Subject: Lever lockset for bathroom and bedroom doors

We supply interior doors to apartment builders and need our own privacy lever lockset. We expect to sell 200,000 sets a year, and the factory cost should stay under 9 euros a set. Our works casts and presses hardware. It has no cylindrical grinding, and sets are assembled by hand at small presses.

The doors come ready bored and are 35 to 45 mm thick. There is a 54 mm hole through the face, centred 60 mm from the edge, and a 25.4 mm hole in from the edge. The edge is recessed for a 57 x 25 mm plate, held by two 4 mm countersunk wood screws 41 mm apart. One set must suit left and right doors.

The room is locked from inside without a key and can be opened from outside with a coin in an emergency. Anyone who has locked the closed door must have to unlock it to leave, so that empty rooms don't stay locked.

Pressing or lifting either lever should draw the bolt flush within 65 degrees, with no more than 1 N m, and the lever must come back level. The bolt should stand out at least 10 mm when thrown. Levers should be 100 to 130 mm long overall, with 45 mm of finger room between grip and door. Nothing may stand more than 80 mm off the door. The covers must hide the 54 mm hole but be no wider than 75 mm, and no screws may show on the door's faces. A set should weigh at most 900 g.

People force locked handles and hang on them. A locked lever must bear 20 N m, and a lever must bear a pull or push of 300 N on the grip, 50 mm from its axis. Our tenders call for the 200,000-operation durability class, in damp bathrooms.

The designer's answer:

## What the hand and the door ask

Three loads size the set: 20 N m on a locked lever, 300 N along the lever's axis at 50 mm (15 N m of tilt), and 200,000 strokes. The 10 mm range of door thickness is just as demanding, because everything that crosses the door must slide by that much and still engage.

## Splitting the set at the door

| Question | Chosen | Rejected, and why |
|---|---|---|
| Layout | Tubular latch in the edge hole, a lever assembly on each face | A flat mortise case doesn't go into a 25.4 mm hole. A one-piece drum in the 54 mm hole must be centred afresh on each door. |
| Link between buttons | Bar that turns and slides in its socket | A push rod's few millimetres of stroke are lost in 10 mm of door range. |
| What is locked | Outside spindle, to its fixed hub | Blocking the latch sends 20 N m through it: 20 / 0.0139 m = 1.4 kN on one peg. |
| Lever fixing | Sprung catch inside the neck | A grub screw shows. |
| Spindle | Curled strip | Boring a 17.8 mm bar to 15.4 mm turns 75% of it to chips, which the cost aim rules out. |
| Covers | Drawn 0.6 mm sheet | Cast 2 mm zinc adds about 45 g each and uses up nearly all the mass margin. |

## Drawing the bolt both ways

An 8 mm square tube joins the levers and turns two cams in the latch. Each cam has a wing with flanks at 45°, one for each direction. A flank pushes a retractor peg 9.8 mm off the centreline. Travel is 9.8 x (1 - cot(45° + turn)), which gives 11.5 mm at 55° and 12.4 mm at the 60° stop. The difference absorbs the play.

The return spring has 3.7 turns of 1.3 mm wire, about 0.106 N m per radian. Wound 75° as fitted, it holds the lever with 0.14 N m and rises to 0.25 N m at the stop. Two springs and the bolt spring (11 N x 10 mm) give 0.61 N m. With friction I expect about 0.7.

## Locking across any door

A quarter turn of either button turns a 4.4 x 1.6 mm bar. Its shoulders climb two ramps on a dog and push it in by 3.5 mm, so that it enters notches in the outside hub. The dog's wings also lie in the spindle's slots, so the spindle is held, and the square tube holds the other lever too.

The wings enter the notches 2.9 mm deep and overlap them 2.9 mm radially. At 20 N m each takes 20 / (2 x 0.01045) = 957 N, or 114 MPa on the zinc.

From the inside lever the torque crosses the square tube: 20,000 / (2 x 6.5² x 1.5) = 158 MPa shear, equivalent to 273 MPa against a yield of 355. At the edges of the staked ears only 0.8 mm of wall is left, which yields first: 20,000 / (2 x 6.5² x 0.8) = 296 MPa shear, equivalent to 512. The ears must be shallower or the tube stronger before the torque test.

## Holding on without visible screws

The lever's two ribs fill slots in the spindle's end. A 1.5 mm catch, 5 mm wide, holds it axially: 300 / 7.5 = 40 MPa in shear. A pin through the cover's neck reaches the catch only when the lever is turned.

Two M4 screws, hidden by the inside cover, pull the hubs together through posts that cross the latch. At 1.2 N m each gives about 1.5 kN. Ribbed hub arms press the liners' rims on the door at about 29.5 mm radius. Friction there holds 3,000 x 0.3 x 0.0295 = 27 N m as tightened. If creep takes a quarter of the clamping, 20 N m is left; what the posts behind it can bear is still to be worked out.

Without grinding, the spindle needs room: it has 0.1 mm a side in the hub. Its key slots end in R2, because a sharp corner would crack the hard case.

## Pieces and how the works makes them

| Piece (count) | Material | Process, and what it asks |
|---|---|---|
| Lever (2), release and turn button, bolt | Zinc, chromed | Die cast; draft, cored insides, a slide for the lever's catch window |
| Hub (2) | Zinc | Die cast; bore reamed, gate beside the stop lug |
| Driver (2), frame half (2) | Zinc, trivalent passivation | Die cast; one straight pull |
| Bushing (2) | Acetal | Moulded |
| Rose (2) | Stainless 304 | Drawn, pierced; generous radii |
| Liner (2) | DC01, zinc plated | Drawn; tabs cut free |
| Back plate, latch case | DC01, zinc plated | Stamped; back plate's screw holes sunk from both faces, case curled |
| Faceplate | Stainless 304 | Stamped; dimples flared flush into the back plate |
| Spindle (2) | 16MnCr5 | Blanked, curled, welded, case hardened; lugs left soft |
| Square spindle | S355 tube | Sawn; ears staked |
| Lever catch (2), turn bar | C45 | Blanked, hardened, plated, baked |
| Catch spring (2) | Stainless 301 | Formed strip |
| Return (2), dog and bolt springs | Spring steel | Coiled |
| Post (2) | C10C | Headed, tapped |
| Locking dog | 42CrMo4 | Metal injection moulded, hardened |
| Retractor, cam (2) | Sintered steel | Pressed, hardened, oiled; few levels |

Bought: two M4 x 25 screws, a 4 x 16 mm grooved pin and two 2.5 mm rivets.

## From bench to door

1. Pin the retractor to the bolt and add its spring. Close it with the cams between the frame halves and rivet.
2. Stake on the case, back plate and faceplate.
3. On each hub put liner, return spring and driver. In the outside one, stake the square spindle and add dog spring, dog and bar.
4. Add bushings, then spindles with their catches; stake. Rivet the posts.
5. Add the release button, outside rose and lever.
6. At the door, fit the latch, pass the outside half through it, and screw on the inside half. Snap on the rose, add the turn button and push on the lever.

## Against the brief

| Target | Verdict |
|---|---|
| Bores, 60 mm backset, edge plate | Met; the back plate's well is 25.2 mm long at its root, since one of 26.6 mm would crush 0.6 mm of wood at each end of the 25.4 mm hole. The faceplate's flared dimples end flush with the back plate, since flares 0.4 mm behind it would press into the wood; they grip by only 0.3 mm all round, and a trial must show that they hold it |
| Doors 35 to 45 mm | Met; at 45 mm the screws keep 7.8 mm of thread and the square spindle 9 mm of socket |
| Left and right doors | Met; each half turns 180° on the same centres, and the latch turns over |
| Coin release | To be tested; the slot is 2.4 mm wide and runs right across the button's face, so that a 20 mm coin goes in 2.8 mm, down to the slot's floor. In a slot 8 mm long it would enter just 0.8 mm and might slip when someone lies hurt inside |
| Unlock to leave | Met for a door locked while closed; one locked while open can still be pulled shut, and then needs the coin |
| Flush within 65°, both ways | Met; 55 to 58° with play |
| At most 1 N m | To be tested; about 0.7 expected |
| Returns level | To be tested; preload is about five times the lever's weight moment |
| Throw at least 10 mm | Met, 11.5 mm |
| Lever 100 to 130 mm, finger room 45 mm | Met, 115 mm and about 53 mm at the tip |
| At most 80 mm off the door | Met, 69.7 mm at the turn button |
| Covers hide the hole, at most 75 mm | Met, 65 mm |
| No screws on the faces | Met |
| At most 900 g | About 800 g estimated; to be weighed |
| 20 N m locked | Open; the square tube yields at its ears and must be changed before testing. The spindle's slot ends are estimated at 1,890 MPa against about 2,070 for the case, which is close enough to need a finer stress calculation |
| 300 N on the grip | To be tested; the blade sees about 120 MPa |
| 200,000 operations | To be tested; estimated fatigue margins are 1.2 on the return spring and only 1.1 on the bolt spring |
| Damp rooms | To be tested; steel is plated, stainless or oiled, except the greased locking dog and the bolt's plain pin, which should be bought plated or stainless |
| 9 euros | Not costed; served by castings, curled strip and shared left and right pieces |

These weak spots stay open:

- The hub's stop lug is thick, may be porous inside, and yields locally at 20 N m. It must be cored and cast in a stronger zinc alloy, since the posts leave hardly any room to widen the driver's 1.8 mm fingers that strike it.
- A bolt jammed half drawn, with 20 N m on an unlocked lever, leaves the retractor no margin; it needs a thicker section or a stronger sintered grade.
- The rose's snap is shallow and may strain soft sheet; it needs a first-piece trial.
- The spindle's lugs must be checked for softness before staking.
- The two screws are driven by hand, since overtightening closes the hub's bore; the fitting instructions must give the 1.2 N m. Wood and zinc creep, so some clamping is lost.

design.py (build123d, millimetres) builds the pieces and their assembly, and ends with product, the parts list, where each made piece names the folder of its shop programs. Its other words: bodies: what moves as one, the first standing still; joins: how the copies of a body hold; joints: a tree, each at 0 in the pose drawn; holds_by: the pair that keeps a setting, or hand, or load; stops: copies that meet at the end of a range; couples: gears, screws, belts and cables; followers: pushed along until they touch; springs: their two ends; order: each copy with the way it comes from, and how far; show: about six seconds of the product at work; stands: false if it is held, hung or bolted down; mounted: what a wall, door or bench holds; window: a spring in windows of both bodies; yearly: how many are made in a year; spec: the ratings, loads, sizes and flows of such a product. Part 1 of 2:

FILE: design.py
"""Tubular privacy lever lockset: two lever assemblies, screwed together through a spring latch."""
from math import atan2, cos, degrees, radians, sin, sqrt, tan

from build123d import *


# The door has a 54 cross bore and a 25.4 edge bore, and is 35 to 45 thick.
BACKSET, DOOR = 60, 35
CLAMP = 3  # the screws can draw the two halves this much closer than the thinnest door
PLAY, FIT, DRAFT, LONG_DRAFT = 0.15, 0.06, 1, 0.6  # play on each side of what slides or turns, and of what carries a lever
# Bearings, ramps, cams and the bolt's guides are greased at assembly

# Lever assembly: z runs outward from the door's face, and the blade points to -x.
ROSE_R, ROSE_T, ROSE_SKIRT, ROSE_H = 32.5, 0.6, 4.8, 29
ACCESS_D, ACCESS_ANGLE = 4, 48  # the catch lies under this hole only when the lever is turned
ACCESS_ANGLES = (ACCESS_ANGLE, ACCESS_ANGLE + 180)  # with a second hole opposite, the catch can turn under one in each of the rose's four seats
LEVER_L, LEVER_H, LEVER_EDGE, SHANK_R, TIP_HALF, LOBE = 103, 62.5, 0.6, 11.9, 7.1, 15.5
CURVE_FROM, CURVE_R, CROWN_R, BLADE_T, LOBE_Z = 72, 78, 21, (7, 4.8), ROSE_H + 0.5
BUTTON_R, BUTTON_GAP, BUTTON_FACE, COIN_SLOT = 6.8, 0.25, LEVER_H + 1.2, (15, 2.4, 2.8)
LINER_T, FIELD_Z, FIELD_R, TAB_R, TAB_W, DOOR_TAB = 1.2, 2, 26.6, 22, 4, (21.5, 7.5)
COIL_R, WIRE, COIL_PITCH, COIL_Z, LEG_BEND, LEG_R, LEG_ANGLE = 11.7, 1.3, 1.4, 1.2, 3.2, 23.5, 52
LINER_R, LINER_H, ROSE_GAP, PRY_NOTCH = 31.7, 4.45, 0.4, (6, 1.8)
BARB, DIMPLE_R, DIMPLE_Z, DIMPLE_ANGLE, DIMPLE_HOLE = 0.3, 1.9, 2.2, 125, 2
NECK_R, NECK_Z, MOUTH_R, MOUTH_L, LIP_Z, RIB_Z = 11.5, 17, 10.7, 3.5, 59.5, 47
POST_X, POST_D, TAP_DEPTH, SCREW_L, SCREW_HOLE = 19, 7, 22, 25, 4.5
HUB_R, HUB_END, HUB_BORE, ARBOR_R, FLANGE_T, BUSH_Z, BUSH_R = 13.9, 21.5, 18, 10.3, 3, 15.4, 12.5
FLANGE_R, ARM_R, ARM_HALF, FOOT_R, GUSSET_Y, GUSSET_W, GUSSET_Z = 19.5, 30.2, 40, (29, 30), 6, 3, 13.5
SWING, STOP_HALF, STOP_R, STOP_Z, PAD_Z = 60, 25, 18, -9, 10
SPINDLE_PLAY = 0.1  # on each side: the spindle is not ground, and the screws close the hub's bore a little
SPINDLE_R, SPINDLE_T, SPINDLE_END, KEY_HALF = HUB_BORE / 2 - SPINDLE_PLAY, 1.2, 57.7, 15.5
SLOT_R, BUSH_KEY_HALF = 2, 12.5  # the spindle's key slots end round, since a corner would crack its hard case
LUGS, LUG_HALF, STAKE_STOCK = (57, 123, 237, 303), 12, 1
DRIVER_Z, DRIVER_T, FINGER_R, SEAT_Z = -4.8, 2.2, (13.2, 15), 3
SQUARE, SQUARE_T, SQUARE_R, SQUARE_L, SQUARE_END, LEAD_IN, EAR_W, EAR_H = 8, 1.5, 1.2, 53, SEAT_Z + STAKE_STOCK, 0.4, 3, 0.7
CATCH_Z, CATCH_T, CATCH_HALF, CATCH_TRAVEL, NOSE_X, NOSE_HALF, TAIL_X = 22.75, 1.5, 4.8, 1.5, 10.4, 2.5, -8.7
NOSE_ANGLE, TAIL_ANGLE, WINDOW_X, WINDOW_HALF, TOOTH_L, TOOTH_W = 20, 40, 5.1, 2.95, 0.8, 2.2
LEAF_T, LEAF_W, LEAF_BEND, TONGUE_W = 0.3, 9.6, 1.2, 4.8
HUB_Z, THRUST_Z = FIELD_Z + LINER_T, NECK_Z - PLAY
FLANGE_Z, DRIVER_BACK, SPINDLE_BORE = HUB_Z + FLANGE_T, DRIVER_Z - DRIVER_T, SPINDLE_R - SPINDLE_T
SPRING_TAB_Z = DRIVER_Z - WIRE  # the liner's tabs reach past the return spring, so that its far leg can't slip off

# Privacy lock: a quarter turn of either button pushes the dog into the outside hub, and holds both levers until it is turned back.
BUTTON_RIM_R, RIM_Z, STEM_R, STEM_Z, SOCKET_Z, TURN_SOCKET_Z = 7.5, 58, 4.6, 40, 56, 62
BAR_W, BAR_T, TEE_HALF, TEE_Z, TEE_L = 4.4, 1.6, 7.4, 15.9, 4
DOG_Z, DOG_T, DOG_R, DOG_HOLE_R, DOG_SEAT, RAMP_R, RAMP_ANGLES, RAMP_END = 10.8, 4.4, 11.9, 2.9, 3, 6, (8, 76), 21.2
LOCK_TURN, DOG_TRAVEL, DETENT, DETENT_L = 90, 3.5, 0.5, 0.9  # ramp and detent both rise at about 30 degrees
DOG_CLEAR = 0.6  # unlocked, the dog clears the hub by more than the lever's end play
DOG_BODY_R, NOTCH_Z = SPINDLE_BORE - PLAY, DOG_Z - DOG_TRAVEL - DETENT - DOG_CLEAR

# Latch: in its round pieces and plates, z runs outward from the door's edge; in the others, from the door's middle.
FACE_L, FACE_W, FACE_T, SCREW_PITCH, SINK_D, BACK_L, BACK_T = 57, 25, 1, 41, 8.2, 47, 1.2
CASE_R, CASE_T, CASE_Z, STAKE_Z, STAKE_W, STAKE_ANGLES = 11, 0.8, -34, -16.8, 2.4, (26, 46, 62)
BOLT_R, BOLT_FLAT, THROW = 9, 5, 11.5
EYELET_D, EYELET_BORE, FLARE, WELL_L, WELL_W, WELL_R, WELL_DEPTH = 6.6, 4.6, 0.3, 23.6, 21, 10.4, 0.8
CASE_LUGS, CASE_LUG_HALF, CASE_SEAM, SEAM_GAP = (0, 180), 17, 90, 1
BOLT_Z, POCKET_HALF, PIN_Z, PIN_D, PIN_L, OVERTRAVEL = -11, 7, -6.5, 4, 16, 1.2
CHEEK_Z, CHEEK_T, CHEEK_HALF, SEAT_X, WALL_T, GUIDE_X, TAIL_R = 4.3, 2, 9.5, 27, 3, 16.5, 12.3
RIVET_AT, RIVET_D, GRIP = (-12.5, 5.7), 2.5, 10
SLIDE_T, SLIDE_HALF, SLIDE_SLOT, SLOT_END, PEG_Y, PEG_R = 4, 8.8, 3.8, 49.5, 9.8, 1.6
JOURNAL_R, WING_R, WING_ANGLE, CAM_Z, CAM_END = 6.8, 15, 45, SLIDE_T / 2 + PLAY, 7.5
CASE_FRONT, SINK_DEPTH = -FACE_T - BACK_T - WELL_DEPTH, (SINK_D - EYELET_D) / 2

# Coil springs: wire, outside diameter, active coils, free length, fitted length
DOG_SPRING = (0.6, 7.6, 4, 15, DOG_Z + DOG_SEAT - SQUARE_END)
BOLT_SPRING = (0.6, 6.6, 11, 31, SLOT_END - SEAT_X)


def polar(r, angle):
    return r * cos(radians(angle)), r * sin(radians(angle))


def slope(height, angle=DRAFT):
    return height * tan(radians(angle))


def mirrored(half):
    """A whole outline from its half above the x axis."""
    return half + [(x, -y, *r) for x, y, *r in reversed(half) if y]


def beside(line, t):
    """The other face of a sheet: the corners of line, t to its left."""
    ways = [(Vector(b[:2]) - Vector(a[:2])).normalized() for a, b in zip(line, line[1:])]
    other = []
    for (x, y, *r), a, b in zip(line, ways[:1] + ways, ways + ways[-1:]):
        step = (a + b) * t / (1 + a.dot(b))
        other.append((x - step.Y, y + step.X, *[v - t if a.cross(b).Z > 0 else v + t for v in r]))
    return other


def sheet(line, t):
    return line + beside(line, t)[::-1]


def rounded(corners):
    """A face from corners (x, y) or (x, y, radius)."""
    with BuildSketch() as face:
        Polygon(*[c[:2] for c in corners], align=None)
        for x, y, r in (c for c in corners if len(c) == 3):
            fillet(face.vertices().sort_by_distance((x, y))[0], r)
    return face.sketch


def strip(x0, x1, width, *radius):
    """A rectangle along the x axis."""
    return rounded(mirrored([(x1, width / 2, *radius), (x0, width / 2, *radius)]))


def sector(r0, r1, a0, a1):
    """Part of a ring, between two radii and two angles."""
    with BuildSketch() as face:
        with BuildLine():
            arcs = [CenterArc((0, 0), r, a0, a1 - a0) for r in (r0, r1)]
            for end in (0, 1):
                Line(arcs[0] @ end, arcs[1] @ end)
        make_face()
    return face.sketch


def prism(sketch, z0, z1, taper=0):
    """The sketch drawn from z0 to z1, narrowing by the draft angle."""
    way = (0, 0, 1 if z1 > z0 else -1)
    with BuildPart() as body:
        with BuildSketch(Plane.XY.offset(z0)):
            add(sketch)
        extrude(amount=abs(z1 - z0), dir=way)
        if taper:
            draft(body.faces().filter_by(Axis.Z, reverse=True), Plane((0, 0, z0), z_dir=way), taper)
    return body.part


def turned(corners):
    """A body of revolution from corners (r, z) or (r, z, radius)."""
    with BuildPart() as body:
        with BuildSketch(Plane.XZ):
            add(rounded(corners))
        revolve(axis=Axis.Z)
    return body.part


def pin(r, z0, z1, taper=0):
    """A round boss or core from z0 to z1, narrowing by the draft angle."""
    return turned([(0, z0), (r, z0), (r - slope(abs(z1 - z0), taper), z1), (0, z1)])


def dome(r, z0, z1):
    """The cap of a ball, from its tip at z0 to its base at z1."""
    with BuildPart() as cap:
        with BuildSketch(Plane.XZ):
            with Locations((0, z0 + r)):
                Circle(r)
            add(rounded([(0, z0 - 1), (r, z0 - 1), (r, z1), (0, z1)]), mode=Mode.INTERSECT)
        revolve(axis=Axis.Z)
    return cap.part


def lever_front(sunk=0):
    """All that lies before the lever's face, which curves toward the door at its tip."""
    with BuildPart() as front:
        with BuildSketch(Plane.XZ):
            with BuildLine():
                curve = CenterArc((-CURVE_FROM, LEVER_H - CURVE_R), CURVE_R - sunk, 90, 45)
                Polyline(curve @ 0, (40, LEVER_H - sunk), (40, 100), ((curve @ 1).X, 100), curve @ 1)
            make_face()
        extrude(amount=40, both=True)
    return front.part


def lever_bore():  # centres on the spindle's end; the cone at its mouth presses the catch in, and the rim round it stops on the bushing
    wall = [(SPINDLE_R + FIT + slope(SPINDLE_END - z, LONG_DRAFT), z) for z in (NECK_Z + MOUTH_L, LIP_Z)]
    return Rot(Z=90) * turned([(0, NECK_Z), (MOUTH_R, NECK_Z), *wall, (0, LIP_Z)])


def lever_window(reach=SHANK_R):
    return prism(strip(SPINDLE_BORE, reach, 2 * NOSE_HALF + 4 * PLAY), CATCH_Z - PLAY, CATCH_Z + CATCH_T + 4 * PLAY)


def lever_plan(length, corner):
    """The lever's tapering outline, from the round of the shank to the given length."""
    lean = degrees(atan2(SHANK_R - TIP_HALF, LEVER_L))
    x, y = polar(SHANK_R, 90 + lean)
    with BuildSketch() as plan:
        Circle(SHANK_R)
        add(rounded(mirrored([(0, 0), (x, y), (-length, y - slope(length + x, lean), corner)])))
    return plan.sketch


def make_lever():
    with BuildPart() as behind:  # the blade's back is crowned
        with BuildLine(Plane.XZ) as spine:
            run = Line((15, LEVER_H - BLADE_T[0]), (-CURVE_FROM, LEVER_H - BLADE_T[1]))
            TangentArc(run @ 1, run @ 1 + (-36, -7), tangent=run % 1)
        with BuildSketch(Plane(run @ 0, x_dir=(0, -1, 0), z_dir=run % 0)):
            with Locations((0, -4)):
                Rectangle(30, CROWN_R)
            with Locations((0, CROWN_R)):
                Circle(CROWN_R, mode=Mode.SUBTRACT)
        sweep(path=spine.line)
    with BuildPart() as shank:  # its lobe slopes down to the rose
        add(prism(lever_plan(LOBE, 4), LEVER_H + 1, ROSE_H + 0.3, LONG_DRAFT))
        add(turned([(0, LOBE_Z), (NECK_R - 0.2, LOBE_Z), (20, LOBE_Z + 11), (20, 70), (0, 70)]), mode=Mode.INTERSECT)
    with BuildPart() as lever:
        add(prism(lever_plan(LEVER_L, 1.5), LEVER_H + 1, LEVER_H - 13, LONG_DRAFT))
        add(behind.part, mode=Mode.SUBTRACT)
        add(shank.part)
        add(lever_front(), mode=Mode.SUBTRACT)
        front = [f for f in lever.faces() if f.normal_at().Z > 0.9]
        fillet([e for f in front for e in f.edges() if sum(e in g.edges() for g in front) == 1], LEVER_EDGE)
        add(pin(NECK_R, ROSE_H + 1, NECK_Z, LONG_DRAFT))
        add(lever_bore(), mode=Mode.SUBTRACT)
        with PolarLocations(0, 2, 90):  # tapered ribs fill the spindle's slots and turn it
            add(prism(sector(BUTTON_RIM_R + PLAY, NECK_R - 0.7, 0.2 - KEY_HALF, KEY_HALF - 0.2), LIP_Z, RIB_Z + 0.5, DRAFT))
        add(pin(BUTTON_R + BUTTON_GAP, LIP_Z, LEVER_H, DRAFT), mode=Mode.SUBTRACT)
        add(lever_window(), mode=Mode.SUBTRACT)
        with Locations((TAIL_X + CATCH_HALF - CATCH_TRAVEL, 0)):  # a shallow groove for the tail of the pressed catch
            add(pin(CATCH_HALF + PLAY, NECK_Z, CATCH_Z + 2 * CATCH_T, LONG_DRAFT), mode=Mode.SUBTRACT)
    return lever.part


ROSE_LINE = [(NECK_R + 3 * PLAY, ROSE_H), (14.3, ROSE_H, 2.4), (15.2, 14.2, 4), (ROSE_R, ROSE_SKIRT, 1.5), (ROSE_R, ROSE_GAP)]
ACCESS_HOLES = [((*polar(14.5, a), CATCH_Z + CATCH_T / 2), (*polar(1, a), 0)) for a in ACCESS_ANGLES]


def make_rose(dimpled=True):
    with BuildPart() as rose:
        add(turned(sheet(ROSE_LINE, -ROSE_T)))
        with Locations(*[Plane(centre, z_dir=way) for centre, way in ACCESS_HOLES]):
            Cylinder(ACCESS_D / 2, 5, mode=Mode.SUBTRACT)
        with Locations(Rot(Z=-90)):  # a notch to pry it off
            add(prism(strip(LINER_R - 1, ROSE_R + 1, PRY_NOTCH[0]), 0, PRY_NOTCH[1]), mode=Mode.SUBTRACT)
        if dimpled:  # two dimples snap into holes in the liner's rim and keep it from turning
            with Locations(*[Rot(Z=DIMPLE_ANGLE + a) * Location((LINER_R - BARB, 0, DIMPLE_Z), (0, 90, 0)) for a in (0, 180)]):
                add(dome(DIMPLE_R, 0, ROSE_T + PLAY))
                add(dome(DIMPLE_R - ROSE_T, ROSE_T, 2.5 * ROSE_T), mode=Mode.SUBTRACT)
    return rose.part


LINER_LINE = [(ARBOR_R + 0.2, FIELD_Z), (FIELD_R, FIELD_Z, 1), (28.1, 0, 1.8), (LINER_R, 0, 1.7), (LINER_R, LINER_H)]
RIM_HOLES = [DIMPLE_ANGLE + a for a in range(0, 360, 90)]
SPRING_TABS = [Rot(Z=90 + k * (LEG_ANGLE - 90)) * Pos(TAB_R, -k * WIRE / 2) * Rot(Z=90 * k) for k in (1, -1)]
DOOR_TABS = [Rot(Z=a) * Pos(DOOR_TAB[0], -DOOR_TAB[1]) * Rot(Z=90) for a in (0, 180)]  # they enter the cross bore
TABS = [(place, SPRING_TAB_Z) for place in SPRING_TABS] + [(place, -1.5) for place in DOOR_TABS]
POSTS = [(POST_X, 0), (-POST_X, 0)]


def tab_slot(tip):
    """The opening that a tab of the liner leaves."""
    half = TAB_W / 2 + 0.7
    return rounded(mirrored([(FIELD_Z - tip, half, 2.5), (-2 * LINER_T, half)]))


def stop_lug(room=0):
    return sector(FINGER_R[0] - room, STOP_R + room, 270 - STOP_HALF - 4 * room, 270 + STOP_HALF + 4 * room)


def make_liner(rim_holes=True):
    with BuildPart() as liner:
        add(turned(sheet(LINER_LINE, LINER_T)))
        for place, tip in TABS:
            add(place * prism(tab_slot(tip), 0, FLANGE_Z), mode=Mode.SUBTRACT)
            with BuildSketch(Plane(place * Plane.XZ.location)):
                add(rounded(sheet([(-2.5 * LINER_T, FIELD_Z), (-LINER_T, FIELD_Z, LINER_T), (-LINER_T, tip)], LINER_T)))
            extrude(amount=TAB_W / 2, both=True)
        add(prism(stop_lug(PLAY), 0, FLANGE_Z), mode=Mode.SUBTRACT)
        with Locations(*POSTS):
            Hole(SCREW_HOLE / 2)
        if rim_holes:  # for the rose's dimples
            with Locations(*[Plane((*polar(LINER_R, a), DIMPLE_Z), z_dir=(*polar(1, a), 0)) for a in RIM_HOLES]):
                Cylinder(DIMPLE_HOLE / 2, 2.5 * LINER_T, mode=Mode.SUBTRACT)
    return liner.part


def hub_arms():  # two ribbed arms stand in the liner's rim, over the door's face, so that the screws don't dish the liner
    foot = [(FOOT_R[0] - 1, HUB_Z), (FOOT_R[0], LINER_T), (FOOT_R[1], LINER_T), (ARM_R, HUB_Z)]
    with BuildPart() as arms:
        with BuildSketch(Plane.XZ.rotated((0, 0, -ARM_HALF))):
            add(rounded([(STOP_R, HUB_Z), *foot, (ARM_R, FLANGE_Z), (STOP_R, FLANGE_Z)]))
        revolve(axis=Axis.Z, revolution_arc=2 * ARM_HALF)
        mirror(about=Plane.YZ)
        with GridLocations(0, 2 * GUSSET_Y, 1, 2):
            add(prism(strip(-ARM_R, ARM_R, GUSSET_W), FLANGE_Z, GUSSET_Z, 2 * DRAFT))
        add(turned([(0, 0), (ARM_R, 0), (ARM_R, ROSE_SKIRT), (HUB_R, GUSSET_Z), (0, GUSSET_Z)]), mode=Mode.INTERSECT)  # follows the rose's cone
    return arms.part


def make_hub(reamed=True):  # bears the spindle, stops the driver and takes the dog
    floor, shoulder, pillar = DOG_Z - DOG_CLEAR, 90 - KEY_HALF - 1.5, 90 - KEY_HALF - SWING - 2
    with BuildPart() as hub:
        with BuildSketch(Plane.XY.offset(HUB_Z)):
            Circle(FLANGE_R)
        extrude(amount=FLANGE_T)
        add(pin(HUB_R, FLANGE_Z, HUB_END, DRAFT))
        add(pin(ARBOR_R, HUB_Z, DRIVER_Z + PLAY, DRAFT))
        fillet([e for e in hub.edges().filter_by(GeomType.CIRCLE) if round(e.radius, 3) in (HUB_R, ARBOR_R)], 0.3)
        add(hub_arms())
        add(prism(stop_lug(), HUB_Z, STOP_Z, LONG_DRAFT))
        add(prism(stop_lug(0.4), FLANGE_Z, PAD_Z, DRAFT))  # backs the lug
        with Locations(*POSTS):
            Hole(SCREW_HOLE / 2)
        add(pin(BUSH_R + 0.1, HUB_END, NOTCH_Z, DRAFT), mode=Mode.SUBTRACT)
        with PolarLocations(0, 2):  # the dog drops between two shoulders, and the bushing rests on two pillars
            add(prism(sector(SPINDLE_BORE, HUB_R - 0.8, -shoulder, shoulder), NOTCH_Z, floor, DRAFT))
            add(prism(sector(SPINDLE_BORE + 0.2, HUB_R - 0.8, -pillar, pillar), floor, BUSH_Z, DRAFT))
        add(pin(HUB_BORE / 2, BUSH_Z, DRIVER_Z) if reamed else pin(HUB_BORE / 2 - 0.2, BUSH_Z, DRIVER_Z, LONG_DRAFT), mode=Mode.SUBTRACT)
    return hub.part


def key_slot(mouth, end):
    """A slot in the spindle's wall, from its mouth to its round end."""
    with BuildPart() as slot:
        add(prism(sector(SPINDLE_BORE - PLAY, ARBOR_R, -KEY_HALF, KEY_HALF), mouth, end))
        fillet(slot.edges().filter_by(GeomType.LINE).filter_by_position(Axis.Z, end - PLAY, end + PLAY), SLOT_R)
    return slot.part


def make_bushing():  # turns in the hub with the lever's neck, and bears its thrust
    with BuildPart() as bushing:
        add(pin(BUSH_R, HUB_END, BUSH_Z, DRAFT))
        add(pin(NECK_R + FIT, ROSE_H + 1, THRUST_Z, LONG_DRAFT), mode=Mode.SUBTRACT)
        Hole(SPINDLE_R + FIT)
        with PolarLocations(0, 2, 90):  # two keys lie under the ends of the spindle's slots, so that it can't be pushed in
            add(prism(sector(SPINDLE_BORE, SPINDLE_R + 1, -BUSH_KEY_HALF, BUSH_KEY_HALF), BUSH_Z, THRUST_Z) & key_slot(DRIVER_Z, THRUST_Z))
    return bushing.part


SPINDLE_SEAM = 180 - TAIL_ANGLE
KEY_SLOTS = [(DRIVER_Z, THRUST_Z), (SPINDLE_END, RIB_Z - SLOT_R / 2)]  # for the driver, the dog and the bushing; for the lever's ribs


def make_spindle(staked=True):  # a rolled tube, case hardened except for its lugs
    with BuildPart() as spindle:
        add(pin(SPINDLE_R, DRIVER_Z, SPINDLE_END))
        Hole(SPINDLE_BORE)
        groove = rounded(mirrored([(SPINDLE_BORE + 0.3, 0), (SPINDLE_R + 0.1, 0.16)]))  # the butt seam; its laser weld is not drawn
        add(Rot(Z=SPINDLE_SEAM) * prism(groove, DRIVER_Z, SPINDLE_END), mode=Mode.SUBTRACT)
        with Locations(*[Rot(Z=a) for a in LUGS]):
            add(prism(sector(SPINDLE_BORE, SPINDLE_R, -LUG_HALF, LUG_HALF), DRIVER_Z, DRIVER_BACK if staked else DRIVER_BACK - STAKE_STOCK))
            if staked:
                add(prism(sector(SPINDLE_BORE - 0.5, SPINDLE_R + 0.5, -LUG_HALF, LUG_HALF), DRIVER_BACK, DRIVER_BACK - 0.55))
        with PolarLocations(0, 2, 90):
            for mouth, end in KEY_SLOTS:
                add(key_slot(mouth, end), mode=Mode.SUBTRACT)
        for angles in ((-NOSE_ANGLE, NOSE_ANGLE), (180 - TAIL_ANGLE, 180 + TAIL_ANGLE)):  # the catch goes in by the wide slot
            add(prism(sector(1, ARBOR_R, *angles), CATCH_Z - PLAY, CATCH_Z + CATCH_T + PLAY), mode=Mode.SUBTRACT)
    return spindle.part


KNEE_R = sqrt((COIL_R + LEG_BEND) ** 2 - LEG_BEND**2)
KNEE_ANGLE = degrees(atan2(LEG_BEND, KNEE_R))
COIL_TURNS = 4 - (90 - LEG_ANGLE + KNEE_ANGLE) / 180
COIL_FOOT = COIL_Z - COIL_TURNS * COIL_PITCH

def square_hole(more=0):
    """For the 8 mm square spindle."""
    side = SQUARE + 0.1 + 2 * more
    return strip(-side / 2, side / 2, side, SQUARE_R - 0.1 + more)

def make_driver():  # carries the spring's legs round, meets the hub's lug and turns the square spindle
    heel = STOP_HALF + SWING - 90 - degrees(slope(HUB_Z - STOP_Z, LONG_DRAFT) / STOP_R)
    knee = LEG_ANGLE - KNEE_ANGLE
    with BuildSketch() as finger:
        with Locations(polar(COIL_R + LEG_BEND, knee)):
            Circle(LEG_BEND - WIRE / 2)
        add(sector(*FINGER_R, heel, knee))
        add(sector(*FINGER_R, heel, 90), mode=Mode.INTERSECT)
    with BuildPart() as driver:
        add(prism(finger.sketch, STOP_Z, FIELD_Z - 2 * PLAY, LONG_DRAFT))
        add(prism(sector(ARBOR_R, FINGER_R[0] + 1, heel + 0.5, LEG_ANGLE), STOP_Z, DRIVER_Z, DRAFT))
        mirror(about=Plane.YZ)
        add(pin(FINGER_R[0] - 2 * PLAY, STOP_Z, DRIVER_Z, DRAFT))
        add(pin(ARBOR_R - 0.5, STOP_Z, DRIVER_BACK, 3 * DRAFT), mode=Mode.SUBTRACT)
        add(pin(SPINDLE_BORE - PLAY, DRIVER_Z, NOTCH_Z, LONG_DRAFT))
        with PolarLocations(0, 2, 90):  # tapered keys wedge in the spindle's slots and take the torque off its lugs
            add(prism(sector(RAMP_R, SPINDLE_R, -KEY_HALF, KEY_HALF), DRIVER_Z, NOTCH_Z, LONG_DRAFT))
        add(pin(RAMP_R - 0.3, NOTCH_Z, SEAT_Z, 2 * DRAFT), mode=Mode.SUBTRACT)
        add(prism(square_hole(slope(SEAT_Z - DRIVER_BACK - 1, LONG_DRAFT)), SEAT_Z, DRIVER_BACK, LONG_DRAFT), mode=Mode.SUBTRACT)
        add(prism(square_hole(LEAD_IN), DRIVER_BACK, DRIVER_BACK + 1, 25), mode=Mode.SUBTRACT)
        with Locations(*[Rot(Z=a) for a in LUGS]):
            add(prism(sector(SPINDLE_BORE - PLAY, SPINDLE_R + PLAY, -LUG_HALF - 1, LUG_HALF + 1), DRIVER_BACK, DRIVER_Z), mode=Mode.SUBTRACT)
    return driver.part


def make_square_spindle(staked=True):  # an 8 mm steel tube from the outside driver right through the latch; it slides in the inside one
    with BuildPart() as tube:
        with BuildSketch(Plane.XY.offset(SQUARE_END)):
            RectangleRounded(SQUARE, SQUARE, SQUARE_R)
            Rectangle(SQUARE - 2 * SQUARE_T, SQUARE - 2 * SQUARE_T, mode=Mode.SUBTRACT)
        extrude(amount=-SQUARE_L)
        if staked:  # ears are pushed out of its wall, before and behind the driver
            with PolarLocations(0, 2):
                for z in (SEAT_Z, DRIVER_BACK - STAKE_STOCK):
                    for x, mode in ((SQUARE / 2, Mode.ADD), (SQUARE / 2 - SQUARE_T, Mode.SUBTRACT)):
                        add(prism(strip(x, x + EAR_H, EAR_W), z, z + STAKE_STOCK), mode=mode)
    return tube.part


def make_return_spring():
    with BuildPart() as spring:
        with BuildLine() as wire:
            with BuildLine(mode=Mode.PRIVATE):
                helix = Helix(COIL_PITCH, COIL_Z - COIL_FOOT, COIL_R, center=(0, 0, COIL_FOOT))
            coil = helix.rotate(Axis.Z, 180 - LEG_ANGLE + KNEE_ANGLE)
            add(coil)
            for end, angle in ((0, 180 - LEG_ANGLE), (1, LEG_ANGLE)):
                knee = TangentArc(coil @ end, (*polar(KNEE_R, angle), (coil @ end).Z), tangent=(coil % end) * (2 * end - 1))
                Line(knee @ 1, knee @ 1 + (knee % 1) * (LEG_R - KNEE_R))
        path = wire.wires()[0]
        with BuildSketch(Plane(path @ 0, z_dir=path % 0)):
            Circle(WIRE / 2)
        sweep(path=path)
    return spring.part


SHOULDER = [(sqrt(SPINDLE_BORE**2 - y**2), y, r) for y, r in ((NOSE_HALF, 0.3), (CATCH_HALF, 0.5))]
CATCH_OUTLINE = mirrored([(NOSE_X, 1, 1.5), (NOSE_X - 0.3, NOSE_HALF, 0.75), *SHOULDER, (TAIL_X, CATCH_HALF, CATCH_HALF - 0.1)])
CATCH_WINDOW = mirrored([(WINDOW_X - TOOTH_L, TOOTH_W / 2, 0.4), (WINDOW_X, TOOTH_W / 2, 0.2), (WINDOW_X, WINDOW_HALF, 0.5), (-WINDOW_X, WINDOW_HALF, 2.8)])


def make_lever_catch():  # its nose enters the lever's window; its shoulders stop on the spindle's wall, so it stays in without the lever
    with BuildPart() as catch:
        with BuildSketch():
            add(rounded(CATCH_OUTLINE))
            add(rounded(CATCH_WINDOW), mode=Mode.SUBTRACT)
        extrude(amount=CATCH_T)
    return catch.part


LEAF_X, LEAF_Z = -sqrt(SPINDLE_BORE**2 - LEAF_W**2 / 4), STEM_Z - 0.8
LEAF_FOOT, LEAF_TIP = CATCH_Z + CATCH_T + PLAY, CATCH_Z - 1.2
TONGUE_Z, EYE_W, EYE_Z = LEAF_FOOT + 1, TOOTH_W + 0.4, (CATCH_Z - PLAY, LEAF_FOOT)


def make_catch_spring():  # a U between the spindle's wall and the catch; an eye in its tongue hooks on the catch's tooth
    bend = LEAF_BEND + LEAF_T
    with BuildPart() as leaf:
        with BuildSketch(Plane.XZ):
            add(rounded(sheet([(LEAF_X, LEAF_FOOT), (LEAF_X, LEAF_Z, bend), (WINDOW_X, LEAF_Z, bend), (WINDOW_X, LEAF_TIP)], -LEAF_T)))
        extrude(amount=LEAF_W / 2, both=True)
        add(pin(WINDOW_HALF, LEAF_Z, LEAF_Z - LEAF_T), mode=Mode.SUBTRACT)
        with GridLocations(0, LEAF_W + TONGUE_W, 1, 2):
            add(prism(strip(0, SPINDLE_R, LEAF_W), TONGUE_Z, LEAF_TIP), mode=Mode.SUBTRACT)
        add(prism(strip(0, SPINDLE_R, EYE_W), *EYE_Z), mode=Mode.SUBTRACT)
    return leaf.part


def button_body(floor, lug_angle):
    """A button whose rim lies behind the lever's lip; its stem has a socket for the turn bar, down to floor."""
    rim, room = LIP_Z - PLAY / 2, PLAY + slope(floor - STEM_Z, LONG_DRAFT)
    with BuildPart() as button:
        add(turned([(0, STEM_Z), (STEM_R - slope(RIM_Z - STEM_Z), STEM_Z), (STEM_R, RIM_Z, 0.8), (BUTTON_RIM_R, RIM_Z), (BUTTON_RIM_R, rim),
                    (BUTTON_R, rim), (BUTTON_R - slope(BUTTON_FACE - rim), BUTTON_FACE, 0.6), (0, BUTTON_FACE)]))
        with PolarLocations(0, 2, lug_angle):  # two lugs swing between the lever's ribs, and take a push on the spindle's end
            add(prism(sector(BUTTON_R + 0.2, SPINDLE_R - 0.2, -15, 15), RIM_Z, rim))
        add(prism(strip(-BAR_W / 2 - room, BAR_W / 2 + room, BAR_T + 2 * room), STEM_Z, floor, LONG_DRAFT), mode=Mode.SUBTRACT)
        add(pin(BAR_W / 2 - 0.2, STEM_Z, floor, LONG_DRAFT), mode=Mode.SUBTRACT)
    return button.part


def make_release_button():  # its slot runs right across the face, so that a coin reaches the floor
    length, width, depth = COIN_SLOT
    with BuildPart() as button:
        add(button_body(SOCKET_Z, -LOCK_TURN / 2))
        add(prism(strip(-length / 2, length / 2, width, 0.6), BUTTON_FACE, BUTTON_FACE - depth, DRAFT), mode=Mode.SUBTRACT)
    return button.part


def make_turn_button():  # in the inside lever, with a wing for two fingers
    with BuildPart() as button:
        add(button_body(TURN_SOCKET_Z, LOCK_TURN / 2))
        add(prism(strip(1 - BUTTON_R, BUTTON_R - 1, 3.6, 1.5), BUTTON_FACE, BUTTON_FACE + 6, 3 * DRAFT))
        fillet(button.faces().sort_by(Axis.Z)[-1].edges(), 0.8)
    return button.part


BAR_TIP = CLAMP + 0.5 - DOOR - TURN_SOCKET_Z
BAR_OUTLINE = mirrored([(SOCKET_Z, BAR_W / 2, 0.8), (TEE_Z + TEE_L, BAR_W / 2, 0.8), (TEE_Z + TEE_L, TEE_HALF, 0.8), (TEE_Z, TEE_HALF, 0.8),
                        (TEE_Z, BAR_W / 2, 0.8), (BAR_TIP + 3, BAR_W / 2, 2), (BAR_TIP, 0.7, 0.8)])


def make_turn_bar():  # joins the buttons; its point finds the inside one, and its shoulders ride on the dog
    with BuildPart() as bar:
        with BuildSketch():
            add(rounded(BAR_OUTLINE))
        extrude(amount=BAR_T)
    return bar.part


def dog_track():
    """The room in which a shoulder of the turn bar swings: from a stop up a helical ramp, over a crest into the detent, against a second stop."""
    lift, flat, reach, (start, end) = DOG_TRAVEL + DETENT, BAR_T / 2 + FIT, DOG_BODY_R + 1, RAMP_ANGLES
    rise, detent, crest, top = lift / (end - start), TEE_Z + DOG_TRAVEL, TEE_Z + lift, RAMP_END + 1
    foot = TEE_Z - rise * start
    with BuildPart() as track:
        with BuildLine() as ramp:
            Helix(360 * rise, (end + 4) * rise, RAMP_R, center=(0, 0, foot))
        with BuildSketch(Plane.XZ):
            add(rounded([(RAMP_R - 1, foot), (reach, foot), (reach, top), (RAMP_R - 1, top)]))
        sweep(path=ramp.line, is_frenet=True)
        with BuildSketch(Plane.YZ):
            add(rounded([(-flat, foot - 0.1), (0.3, foot - 0.1), (0.3, top), (-flat - slope(top - foot), top)]))
        extrude(amount=reach)
        with BuildSketch(Plane.XZ):
            add(rounded([(-flat, detent), (flat, detent), (flat + DETENT_L, crest), (reach, crest), (reach, top), (-flat - slope(top - detent), top)]))
        extrude(amount=-reach)
    return track.part


def make_locking_dog():  # its wings tie the outside spindle to the hub
    with BuildSketch() as wings:
        Circle(DOG_BODY_R)
        with PolarLocations(0, 2, 90):
            add(sector(RAMP_R, DOG_R, 1 - KEY_HALF, KEY_HALF - 1))
    with BuildPart() as dog:
        add(pin(DOG_BODY_R - 0.1, DOG_Z + DOG_T, RAMP_END, DRAFT))
        add(pin(RAMP_R, RAMP_END, DOG_Z + DOG_T, DRAFT), mode=Mode.SUBTRACT)
        with PolarLocations(0, 2):
            add(dog_track(), mode=Mode.SUBTRACT)
        add(prism(wings.sketch, DOG_Z + DOG_T, DOG_Z, LONG_DRAFT))
        add(pin(DOG_SPRING[1] / 2 + 0.3, DOG_Z, DOG_Z + DOG_SEAT, DRAFT), mode=Mode.SUBTRACT)
        Hole(DOG_HOLE_R)
    return dog.part


def make_coil(wire, outside, coils, free, fitted):
    with BuildPart() as coil:
        with BuildSketch():
            Circle(outside / 2)
            Circle(outside / 2 - wire, mode=Mode.SUBTRACT)
        extrude(amount=fitted)
    return coil.part


POST_END, POST_STEM = CLAMP - DOOR - FIELD_Z, SCREW_HOLE / 2 - PLAY
POST_PROFILE = [(0, POST_END), (POST_D / 2 - 0.4, POST_END), (POST_D / 2, POST_END + 0.4), (POST_D / 2, FIELD_Z), (POST_STEM, FIELD_Z),
                (POST_STEM, FLANGE_Z + 2.8), (0, FLANGE_Z + 2.8)]


def make_post(staked=True):  # riveted in the outside hub; it passes through the latch and ends short of the inside liner
    head = [(POST_STEM, FLANGE_Z), (3.3, FLANGE_Z), (3.3, FLANGE_Z + 1.2, 0.6), (0, FLANGE_Z + 1.2)]
    deep = POST_END + TAP_DEPTH
    with BuildPart() as post:
        add(turned(POST_PROFILE[:-2] + head if staked else POST_PROFILE))
        add(turned([(0, POST_END), (2, POST_END), (2, deep), (1.65, deep), (1.65, deep + 2.5), (0, deep + 3.5)]), mode=Mode.SUBTRACT)  # M4
    return post.part


def make_screw():  # ISO 7045 M4 with a locking patch, under the inside rose
    with BuildPart() as screw:
        add(turned([(0, -SCREW_L), (1.55, -SCREW_L), (2, 0.5 - SCREW_L), (2, 0), (4, 0), (4, 1.4), (2.45, 3.1), (0, 3.1)]))
        with PolarLocations(0, 2, 0, 180):
            add(prism(strip(-2.1, 2.1, 1), 3.1, 1.1), mode=Mode.SUBTRACT)
    return screw.part


SCREWS = [(SCREW_PITCH / 2, 0), (-SCREW_PITCH / 2, 0)]
FACE_OUTLINE = mirrored([(FACE_L / 2, FACE_W / 2, 1), (-FACE_L / 2, FACE_W / 2, 1)])
BACK_OUTLINE = mirrored([(BACK_L / 2 + 3, 0, 20), (BACK_L / 2, FACE_W / 2, 1), (-BACK_L / 2, FACE_W / 2, 1), (-BACK_L / 2 - 3, 0, 20)])


def bolt_opening(notched):
    """Round, with a flat on the side that holds the door shut; notched for the case's lugs."""
    r, flat, lug = BOLT_R + PLAY, BOLT_FLAT + PLAY, polar(CASE_R + PLAY, CASE_LUG_HALF + 1)
    arc = [(*polar(r / cos(radians(15)), a), r - 0.1) for a in (15, -15, -45, -75)]
    notch = [(r - 0.4, lug[1], 0.5), (*lug, 0.3), ((CASE_R + PLAY) ** 2 / lug[0], 0, 9), (lug[0], -lug[1], 0.3), (r - 0.4, -lug[1])]
    half = [(sqrt(r**2 - flat**2) + 0.15, flat, 0.5), *(notch if notched else arc[:2]), *arc[2:]]
    return half + [(-x, *rest) for x, *rest in reversed(half)]


def make_faceplate(staked=True):
    r, bore, back = EYELET_D / 2, EYELET_BORE / 2, -FACE_T - BACK_T
    flared = [(bore, bore - SINK_D / 2), (bore, back), (r + FLARE, back), (r, back + FLARE)]
    dimple = [(r, -SINK_DEPTH), (bore, -SINK_DEPTH), (bore, -SINK_DEPTH - FACE_T)]
    with BuildPart() as plate:
        with BuildSketch():
            add(rounded(FACE_OUTLINE))
            add(rounded(bolt_opening(notched=False)), mode=Mode.SUBTRACT)
            with Locations(*SCREWS):
                Circle(SINK_D / 2, mode=Mode.SUBTRACT)
        extrude(amount=-FACE_T)
        with Locations(*SCREWS):  # dimples for 4 mm countersunk wood screws nest in the back plate and are flared flush with its back
            add(turned([(SINK_D / 2, 0), *(flared if staked else dimple), (r, -SINK_DEPTH - FACE_T), (SINK_D / 2, -FACE_T)]))
    return plate.part


def make_back_plate():
    half = WELL_L / 2 + WELL_DEPTH
    with BuildPart() as plate:
        add(prism(rounded(BACK_OUTLINE), -FACE_T, -FACE_T - BACK_T))
        for z, mode in ((-FACE_T - BACK_T, Mode.ADD), (-FACE_T, Mode.SUBTRACT)):  # a well for the case's staked lugs; it enters the edge bore
            add(prism(strip(-half, half, WELL_W + 2 * WELL_DEPTH, WELL_R + WELL_DEPTH), z, z - WELL_DEPTH, 45), mode=mode)
        add(prism(rounded(bolt_opening(notched=True)), 0, CASE_FRONT), mode=Mode.SUBTRACT)
        with Locations(*[(x, y, -FACE_T) for x, y in SCREWS]):
            CounterSinkHole(EYELET_D / 2, SINK_D / 2, counter_sink_angle=90)
        with Locations(*SCREWS):  # sunk from behind too, for the faceplate's flares
            add(pin(EYELET_D / 2 + FLARE, -FACE_T - BACK_T, 2 * FLARE - FACE_T - BACK_T, 45), mode=Mode.SUBTRACT)
    return plate.part


TONGUES = [[middle + k * a for a in STAKE_ANGLES] for middle in (90, 270) for k in (1, -1)]


def make_latch_case(staked=True):
    bore, top, dent = CASE_R - CASE_T, CASE_FRONT + BACK_T, 0.7
    z0, z1 = STAKE_Z - STAKE_W / 2, STAKE_Z + STAKE_W / 2
    with BuildPart() as case:
        add(prism(sector(bore, CASE_R, CASE_SEAM + SEAM_GAP, CASE_SEAM + 360 - SEAM_GAP), CASE_Z, CASE_FRONT))
        with Locations(*[Rot(Z=a) for a in CASE_LUGS]):
            add(prism(sector(bore, CASE_R, -CASE_LUG_HALF, CASE_LUG_HALF), CASE_FRONT, top if staked else top + STAKE_STOCK))
            if staked:
                add(prism(sector(bore - 0.1, CASE_R + 0.7, -CASE_LUG_HALF, CASE_LUG_HALF), top, top + 0.5))
        for root, tip, end in TONGUES:  # each slot's tongue is pressed into a window of the frame
            add(prism(sector(BOLT_R, CASE_R + 1, *sorted((root if staked else tip, end))), z0, z1), mode=Mode.SUBTRACT)
            if staked:
                knee = (root + tip) / 2
                add(prism(rounded([polar(CASE_R, root), polar(CASE_R - dent, knee), polar(CASE_R - dent, tip),
                                   polar(bore - dent, tip), polar(bore - dent, knee), polar(bore, root)]), z0, z1))
    return case.part


def before_bevel(sunk=0):
    """All that lies before the bolt's bevel of 40 degrees, which is slightly crowned."""
    with BuildPart() as room:
        with BuildSketch(Plane.YZ):
            with BuildLine():
                bevel = ThreePointArc((-BOLT_R - 1, -0.8 - sunk), (-3, 5.7 - sunk), (BOLT_FLAT - 1, THROW - sunk))
                Polyline(bevel @ 1, (BOLT_R + 1, THROW - sunk), (BOLT_R + 1, 2 * THROW), (-BOLT_R - 1, 2 * THROW), bevel @ 0)
            make_face()
        extrude(amount=BOLT_R + 1, both=True)
    return room.part


def bolt_pocket():  # a core, and a slot across the back for the retractor's shoulders
    core = Pos(Y=-0.9) * prism(strip(-POCKET_HALF, POCKET_HALF, 9.2, 4), BOLT_Z, 6, DRAFT) - before_bevel(4)
    return core + prism(strip(-CASE_R, CASE_R, SLIDE_T + 4 * PLAY), BOLT_Z, PIN_Z + 2, DRAFT)


def make_bolt(drilled=True):
    with BuildPart() as bolt:
        add(pin(BOLT_R, BOLT_Z, THROW, LONG_DRAFT))
        with BuildSketch(Plane.YZ):  # the flat ends in a shoulder, which stops on the back plate
            add(rounded([(BOLT_FLAT, CASE_FRONT), (CASE_R, CASE_FRONT), (CASE_R, THROW), (BOLT_FLAT - slope(THROW - CASE_FRONT, LONG_DRAFT), THROW)]))
        extrude(amount=CASE_R, both=True, mode=Mode.SUBTRACT)
        add(before_bevel(), mode=Mode.SUBTRACT)
        add(bolt_pocket(), mode=Mode.SUBTRACT)
        if drilled:
            with Locations(Plane.XZ * Pos(0, PIN_Z)):
                Hole(PIN_D / 2)
    return bolt.part


RIVETS = [(RIVET_AT[0], k * RIVET_AT[1]) for k in (1, -1)]
CHEEK_END = -POST_X - 6


def make_frame_half():  # a cheek that bears the cam, and half a sleeve that guides the bolt
    front, case, wall, outer = BACKSET + CASE_FRONT, BACKSET + CASE_Z, SEAT_X - WALL_T, CHEEK_Z + CHEEK_T
    along = Pos(BACKSET) * Rot(Y=-90)
    with BuildPart() as guides:  # they back the retractor's arms next to the pegs, and pass the edge bore
        with BuildSketch(Plane.XZ):
            add(rounded([(GUIDE_X + slope(CHEEK_Z), 0), (case - PLAY, 0), (case - PLAY - slope(outer), outer), (GUIDE_X, outer), (GUIDE_X, CHEEK_Z)]))
        extrude(amount=TAIL_R + 1, both=True)
        add(along * pin(TAIL_R, 0, BACKSET), mode=Mode.INTERSECT)
        add(prism(strip(0, SEAT_X, POST_D + 2), 0, CHEEK_Z, DRAFT), mode=Mode.SUBTRACT)
    with BuildPart() as half:
        add(along * pin(CASE_R - CASE_T - 0.03, 0, BACKSET))
        with BuildSketch(Plane.XZ):
            add(rounded([(wall + slope(CHEEK_Z), 0), (front, 0), (front - slope(CASE_R), CASE_R), (wall + slope(CASE_R - CHEEK_Z), CASE_R), (wall, CHEEK_Z)]))
        extrude(amount=CASE_R, both=True, mode=Mode.INTERSECT)
        add(along * pin(BOLT_R + PLAY, 0, BACKSET) & prism(strip(SEAT_X, BACKSET, FACE_W), 0, CASE_R, 2 * DRAFT), mode=Mode.SUBTRACT)
        rib = strip(wall + 1, BACKSET + BOLT_Z - THROW - OVERTRAVEL, CHEEK_T)  # guides the spring and stops the bolt
        add(prism(rib, BOLT_R + 0.5, BOLT_SPRING[1] / 2 + 0.3, DRAFT))
        add(guides.part)
        add(prism(rounded(mirrored([(GUIDE_X + 1, CHEEK_HALF), (CHEEK_END, CHEEK_HALF, 6)])), CHEEK_Z, outer))
        with Locations(*RIVETS):
            add(pin(RIVET_D + 0.5, CHEEK_Z, 0, DRAFT))
            add(pin(RIVET_D / 2 + 0.15, 0, outer, DRAFT), mode=Mode.SUBTRACT)
            add(pin(RIVET_D, outer, GRIP / 2, 3 * DRAFT), mode=Mode.SUBTRACT)  # the sunk heads clear the drivers on a thin door
        with Locations(*POSTS):
            Hole(POST_D / 2 + PLAY)
        Hole(JOURNAL_R + PLAY)
        with GridLocations(0, SLIDE_HALF + SLIDE_SLOT, 1, 2):  # ways for the retractor's arms
            add(prism(strip(GUIDE_X - 1, SEAT_X + 1, SLIDE_HALF - SLIDE_SLOT + 2 * PLAY), 0, SLIDE_T / 2 + PLAY), mode=Mode.SUBTRACT)
        with Locations(*[(BACKSET + STAKE_Z, y) for y in (6.3, -6.3)]):  # windows for the case's tongues
            add(prism(strip(-STAKE_W / 2 - 0.25, STAKE_W / 2 + 0.25, 4.6), CASE_R, 0, DRAFT), mode=Mode.SUBTRACT)
    return half.part


def cam_outline():
    """A wing whose two flanks lie before the retractor's pegs, so that either way of turning draws the bolt."""
    root = PEG_R / sin(radians(WING_ANGLE)) + PLAY / 2
    x, y = polar(2 * WING_R, WING_ANGLE)
    with BuildSketch() as outline:
        add(rounded(mirrored([(root, 0), (root + x, y)])))
        Circle(WING_R, mode=Mode.INTERSECT)
        Circle(JOURNAL_R + 1.1)
        fillet(outline.vertices().filter_by(lambda v: 1 < abs(v.Y) < JOURNAL_R), 1.5)
        fillet(outline.vertices().filter_by(lambda v: abs(v.Y) > JOURNAL_R + 1.5), 0.5)
    return outline.sketch


def make_cam():  # one on each side of the retractor; the square spindle turns both
    with BuildPart() as cam:
        add(prism(cam_outline(), CAM_Z, CHEEK_Z - PLAY))
        add(pin(JOURNAL_R, CAM_Z, CAM_END))
        add(prism(square_hole(), CAM_Z, CAM_END), mode=Mode.SUBTRACT)
        add(prism(square_hole(LEAD_IN + PLAY), CAM_END, CAM_END - LEAD_IN, 45), mode=Mode.SUBTRACT)
    return cam.part


PEG_X, PIN_X, SQUARE_ROOM = PEG_Y / tan(radians(WING_ANGLE)), BACKSET + PIN_Z, 5.5
PEGS = [(PEG_X, PEG_Y), (PEG_X, -PEG_Y)]

RETRACTOR_OUTLINE = mirrored([(PIN_X + 4.5, 4.5, 2), (SLOT_END + 2, SLIDE_HALF, 3), (GUIDE_X - 1, SLIDE_HALF, 5), (PEG_X + 2, TAIL_R, 2),
                              (PEG_X - 2.8, TAIL_R, 2), (PEG_X - 2.8, SQUARE_ROOM, 1), (GUIDE_X - 3, SQUARE_ROOM, 5), (GUIDE_X + 0.5, SLIDE_SLOT, 3),
                              (SLOT_END, SLIDE_SLOT, 0.8), (SLOT_END, 1.7, 0.3), (SLOT_END - 2.5, 1.6, 1)])


def make_retractor():  # a fork round the post and the bolt spring, which a tongue centres
    with BuildPart() as retractor:
        with BuildSketch():
            add(rounded(RETRACTOR_OUTLINE))
            with Locations((PIN_X, 0)):
                Circle(PIN_D / 2 + PLAY, mode=Mode.SUBTRACT)
        extrude(amount=SLIDE_T / 2, both=True)
        with Locations(*PEGS):
            Cylinder(PEG_R, 2 * (CHEEK_Z - 2 * PLAY))
    return retractor.part


def make_bolt_pin():  # ISO 8740; the ridges beside its grooves, 0.2 over size, bite the bolt and are not drawn
    with BuildPart() as dowel:
        add(pin(PIN_D / 2, 0, PIN_L))
        chamfer(dowel.edges().filter_by(GeomType.CIRCLE), 0.3)
    return dowel.part


def make_rivet():
    head = [(0, 1.5), (1.6, 1.2, 1.5), (2.2, 0), (RIVET_D / 2, 0)]
    with BuildPart() as rivet:
        add(turned(head + [(r, -GRIP - z, *radius) for r, z, *radius in reversed(head)]))
    return rivet.part


AXIS = ROSE_R
OUTSIDE = Location((0, -DOOR / 2, AXIS), (90, 0, 0))
INSIDE = Location((0, DOOR / 2, AXIS), (-90, 0, 0))
SIDES, UPRIGHT = (OUTSIDE, INSIDE), (OUTSIDE, INSIDE * Rot(Z=180))
HALVES = [side * Pos(Z=-DOOR / 2) for side in SIDES]
EDGE = Location((BACKSET, 0, AXIS), (0, 90, 0))


def copies(piece, places):
    return [place * piece for place in places]


if __name__ == "__main__":
    assembly = Compound(children=[
        *copies(make_lever(), SIDES),  # Lever
        *copies(make_rose(), (OUTSIDE, INSIDE * Rot(Z=-90))),  # Rose
        *copies(make_liner(), UPRIGHT),  # Liner
        *copies(make_hub(), UPRIGHT),  # Hub
        *copies(make_bushing(), SIDES),  # Bushing
        *copies(make_spindle(), SIDES),  # Spindle
        *copies(make_driver(), UPRIGHT),  # Driver
        *copies(make_return_spring(), UPRIGHT),  # Return spring
        *copies(make_lever_catch(), [side * Pos(Z=CATCH_Z) for side in SIDES]),  # Lever catch
        *copies(make_catch_spring(), SIDES),  # Catch spring
        *copies(make_post(), [OUTSIDE * Pos(x, y) for x, y in POSTS]),  # Post
        *copies(make_screw(), [INSIDE * Pos(x, y, FLANGE_Z) for x, y in POSTS]),  # Screw
        OUTSIDE * make_square_spindle(),  # Square spindle-1
        OUTSIDE * make_release_button(),  # Release button-1
        INSIDE * make_turn_button(),  # Turn button-1
        OUTSIDE * Location(Plane((0, -BAR_T / 2, 0), x_dir=(0, 0, 1), z_dir=(0, 1, 0))) * make_turn_bar(),  # Turn bar-1
        OUTSIDE * make_locking_dog(),  # Locking dog-1
        OUTSIDE * Pos(Z=SQUARE_END) * make_coil(*DOG_SPRING),  # Dog spring-1
        EDGE * make_faceplate(),  # Faceplate-1
        EDGE * make_back_plate(),  # Back plate-1
        EDGE * make_latch_case(),  # Latch case-1
        EDGE * make_bolt(),  # Bolt-1
        EDGE * Location((0, PIN_L / 2, PIN_Z), (90, 0, 0)) * make_bolt_pin(),  # Bolt pin-1
        EDGE * Pos(Z=SEAT_X - BACKSET) * make_coil(*BOLT_SPRING),  # Bolt spring-1
        HALVES[0] * make_retractor(),  # Retractor-1
        *copies(make_frame_half(), HALVES),  # Frame half
        *copies(make_cam(), HALVES),  # Cam
        *copies(make_rivet(), [HALVES[0] * Pos(x, y, GRIP / 2) for x, y in RIVETS]),  # Rivet
    ])


def at(place, *point):
    return list((place * Pos(*point)).position)


def made(name, material, finish, **more):
    return name, {"folder": name.lower().replace(" ", "_"), "material": material, "finish": finish, **more}


def both(name):
    return [f"{name}-1", f"{name}-2"]


def put(copy, way, travel, **more):
    return {"put": [copy] if isinstance(copy, str) else copy, "from": way, "travel": travel, **more}


def spindle_steps(n, outward, inward, *within):
    catch = [{"put": [f"Spindle-{n}"]}, put(f"Lever catch-{n}", BACK, 22), put(f"Catch spring-{n}", outward, 38)]
    return [{"put": [f"Hub-{n}"]}, put(f"Liner-{n}", inward, 16), put(f"Return spring-{n}", inward, 12), put(f"Driver-{n}", inward, 16),
            *within, put(f"Bushing-{n}", outward, 44), {"group": f"spindle {n}", "steps": catch}, put(f"@spindle {n}", outward, 68)]


X, BACK, OUT, IN = [1, 0, 0], [-1, 0, 0], [0, -1, 0], [0, 1, 0]
YELLOW, STAINLESS, PRESSED_IN = "#c9b160 zinc steel", "stainless steel", [-CATCH_TRAVEL, 0, 0]
LEVERS = ((1, "outside", OUTSIDE), (2, "inside", INSIDE))
TURNING = ("Lever", "Spindle", "Bushing", "Driver", "Cam", "Catch spring")
product = {
    "name": "Tubular privacy lever lockset",
    "yearly": 200000,
    "pieces": dict([
        made("Lever", "zinc", "chrome"),
        made("Rose", "stainless steel 304", STAINLESS),
        made("Liner", "steel DC01", YELLOW),
        made("Hub", "zinc", "zinc"),
        made("Bushing", "acetal (POM)", "black plastic"),
        made("Spindle", "case-hardening steel 16MnCr5", YELLOW, set=True),
        made("Driver", "zinc", "#c9b160 zinc"),
        made("Square spindle", "structural steel S355", YELLOW, set=True),
        made("Return spring", "spring steel", YELLOW, flexible=True),
        made("Lever catch", "steel C45", YELLOW),
        made("Catch spring", "stainless spring steel 301", STAINLESS, flexible=True),
        made("Post", "cold-heading steel C10C", YELLOW, set=True,
             threads=[{"male": False, "d": 4, "pitch": 0.7, "from": [0, 0, POST_END], "to": [0, 0, POST_END + TAP_DEPTH]}]),
        made("Release button", "zinc", "chrome"),
        made("Turn button", "zinc", "chrome"),
        made("Turn bar", "steel C45", YELLOW),
        made("Locking dog", "alloy steel 42CrMo4", "steel"),
        made("Dog spring", "spring steel", "zinc steel"),
        made("Faceplate", "stainless steel 304", STAINLESS, set=True),
        made("Back plate", "steel DC01", YELLOW),
        made("Latch case", "steel DC01", YELLOW, set=True),
        made("Bolt", "zinc", "chrome"),
        made("Bolt spring", "spring steel", "zinc steel"),
        made("Retractor", "sintered steel", "steel"),
        made("Frame half", "zinc", "#c9b160 zinc"),
        made("Cam", "sintered steel", "steel"),
        ("Screw", {"bought": f"ISO7045 M4x{SCREW_L}"}),
        ("Bolt pin", {"bought": f"grooved pin ISO 8740 {PIN_D} x {PIN_L}", "finish": "steel", "material": "steel", "grams": 1.6}),
        ("Rivet", {"bought": f"RIVET {RIVET_D}x{GRIP:g}"}),
    ]),
    "bodies": {
        "frame": [],
        # the square spindle ties both levers and both cams together, with about a degree of play in each
        "outside lever": [*[f"{name}-1" for name in TURNING], "Square spindle-1"],
        "inside lever": [f"{name}-2" for name in TURNING],
        **{f"{side} catch": [f"Lever catch-{n}"] for n, side, _ in LEVERS},
        "buttons": ["Turn bar-1", "Release button-1", "Turn button-1"],
        "dog": ["Locking dog-1"],
        "bolt": ["Bolt-1", "Bolt pin-1", "Retractor-1"],
    },
    "joins": [
        *[[f"Rose-{n}", f"Liner-{n}", "snap"] for n in (1, 2)],
        *[[f"Spindle-{n}", f"Driver-{n}", "stake"] for n in (1, 2)],
        ["Square spindle-1", "Driver-1", "stake"],
        *[[post, "Hub-1", "stake"] for post in both("Post")],
        *[["Latch case-1", half, "stake"] for half in both("Frame half")],
        ["Latch case-1", "Back plate-1", "stake"],
        ["Faceplate-1", "Back plate-1", "stake"],
        ["Bolt pin-1", "Bolt-1", "press"],
    ],
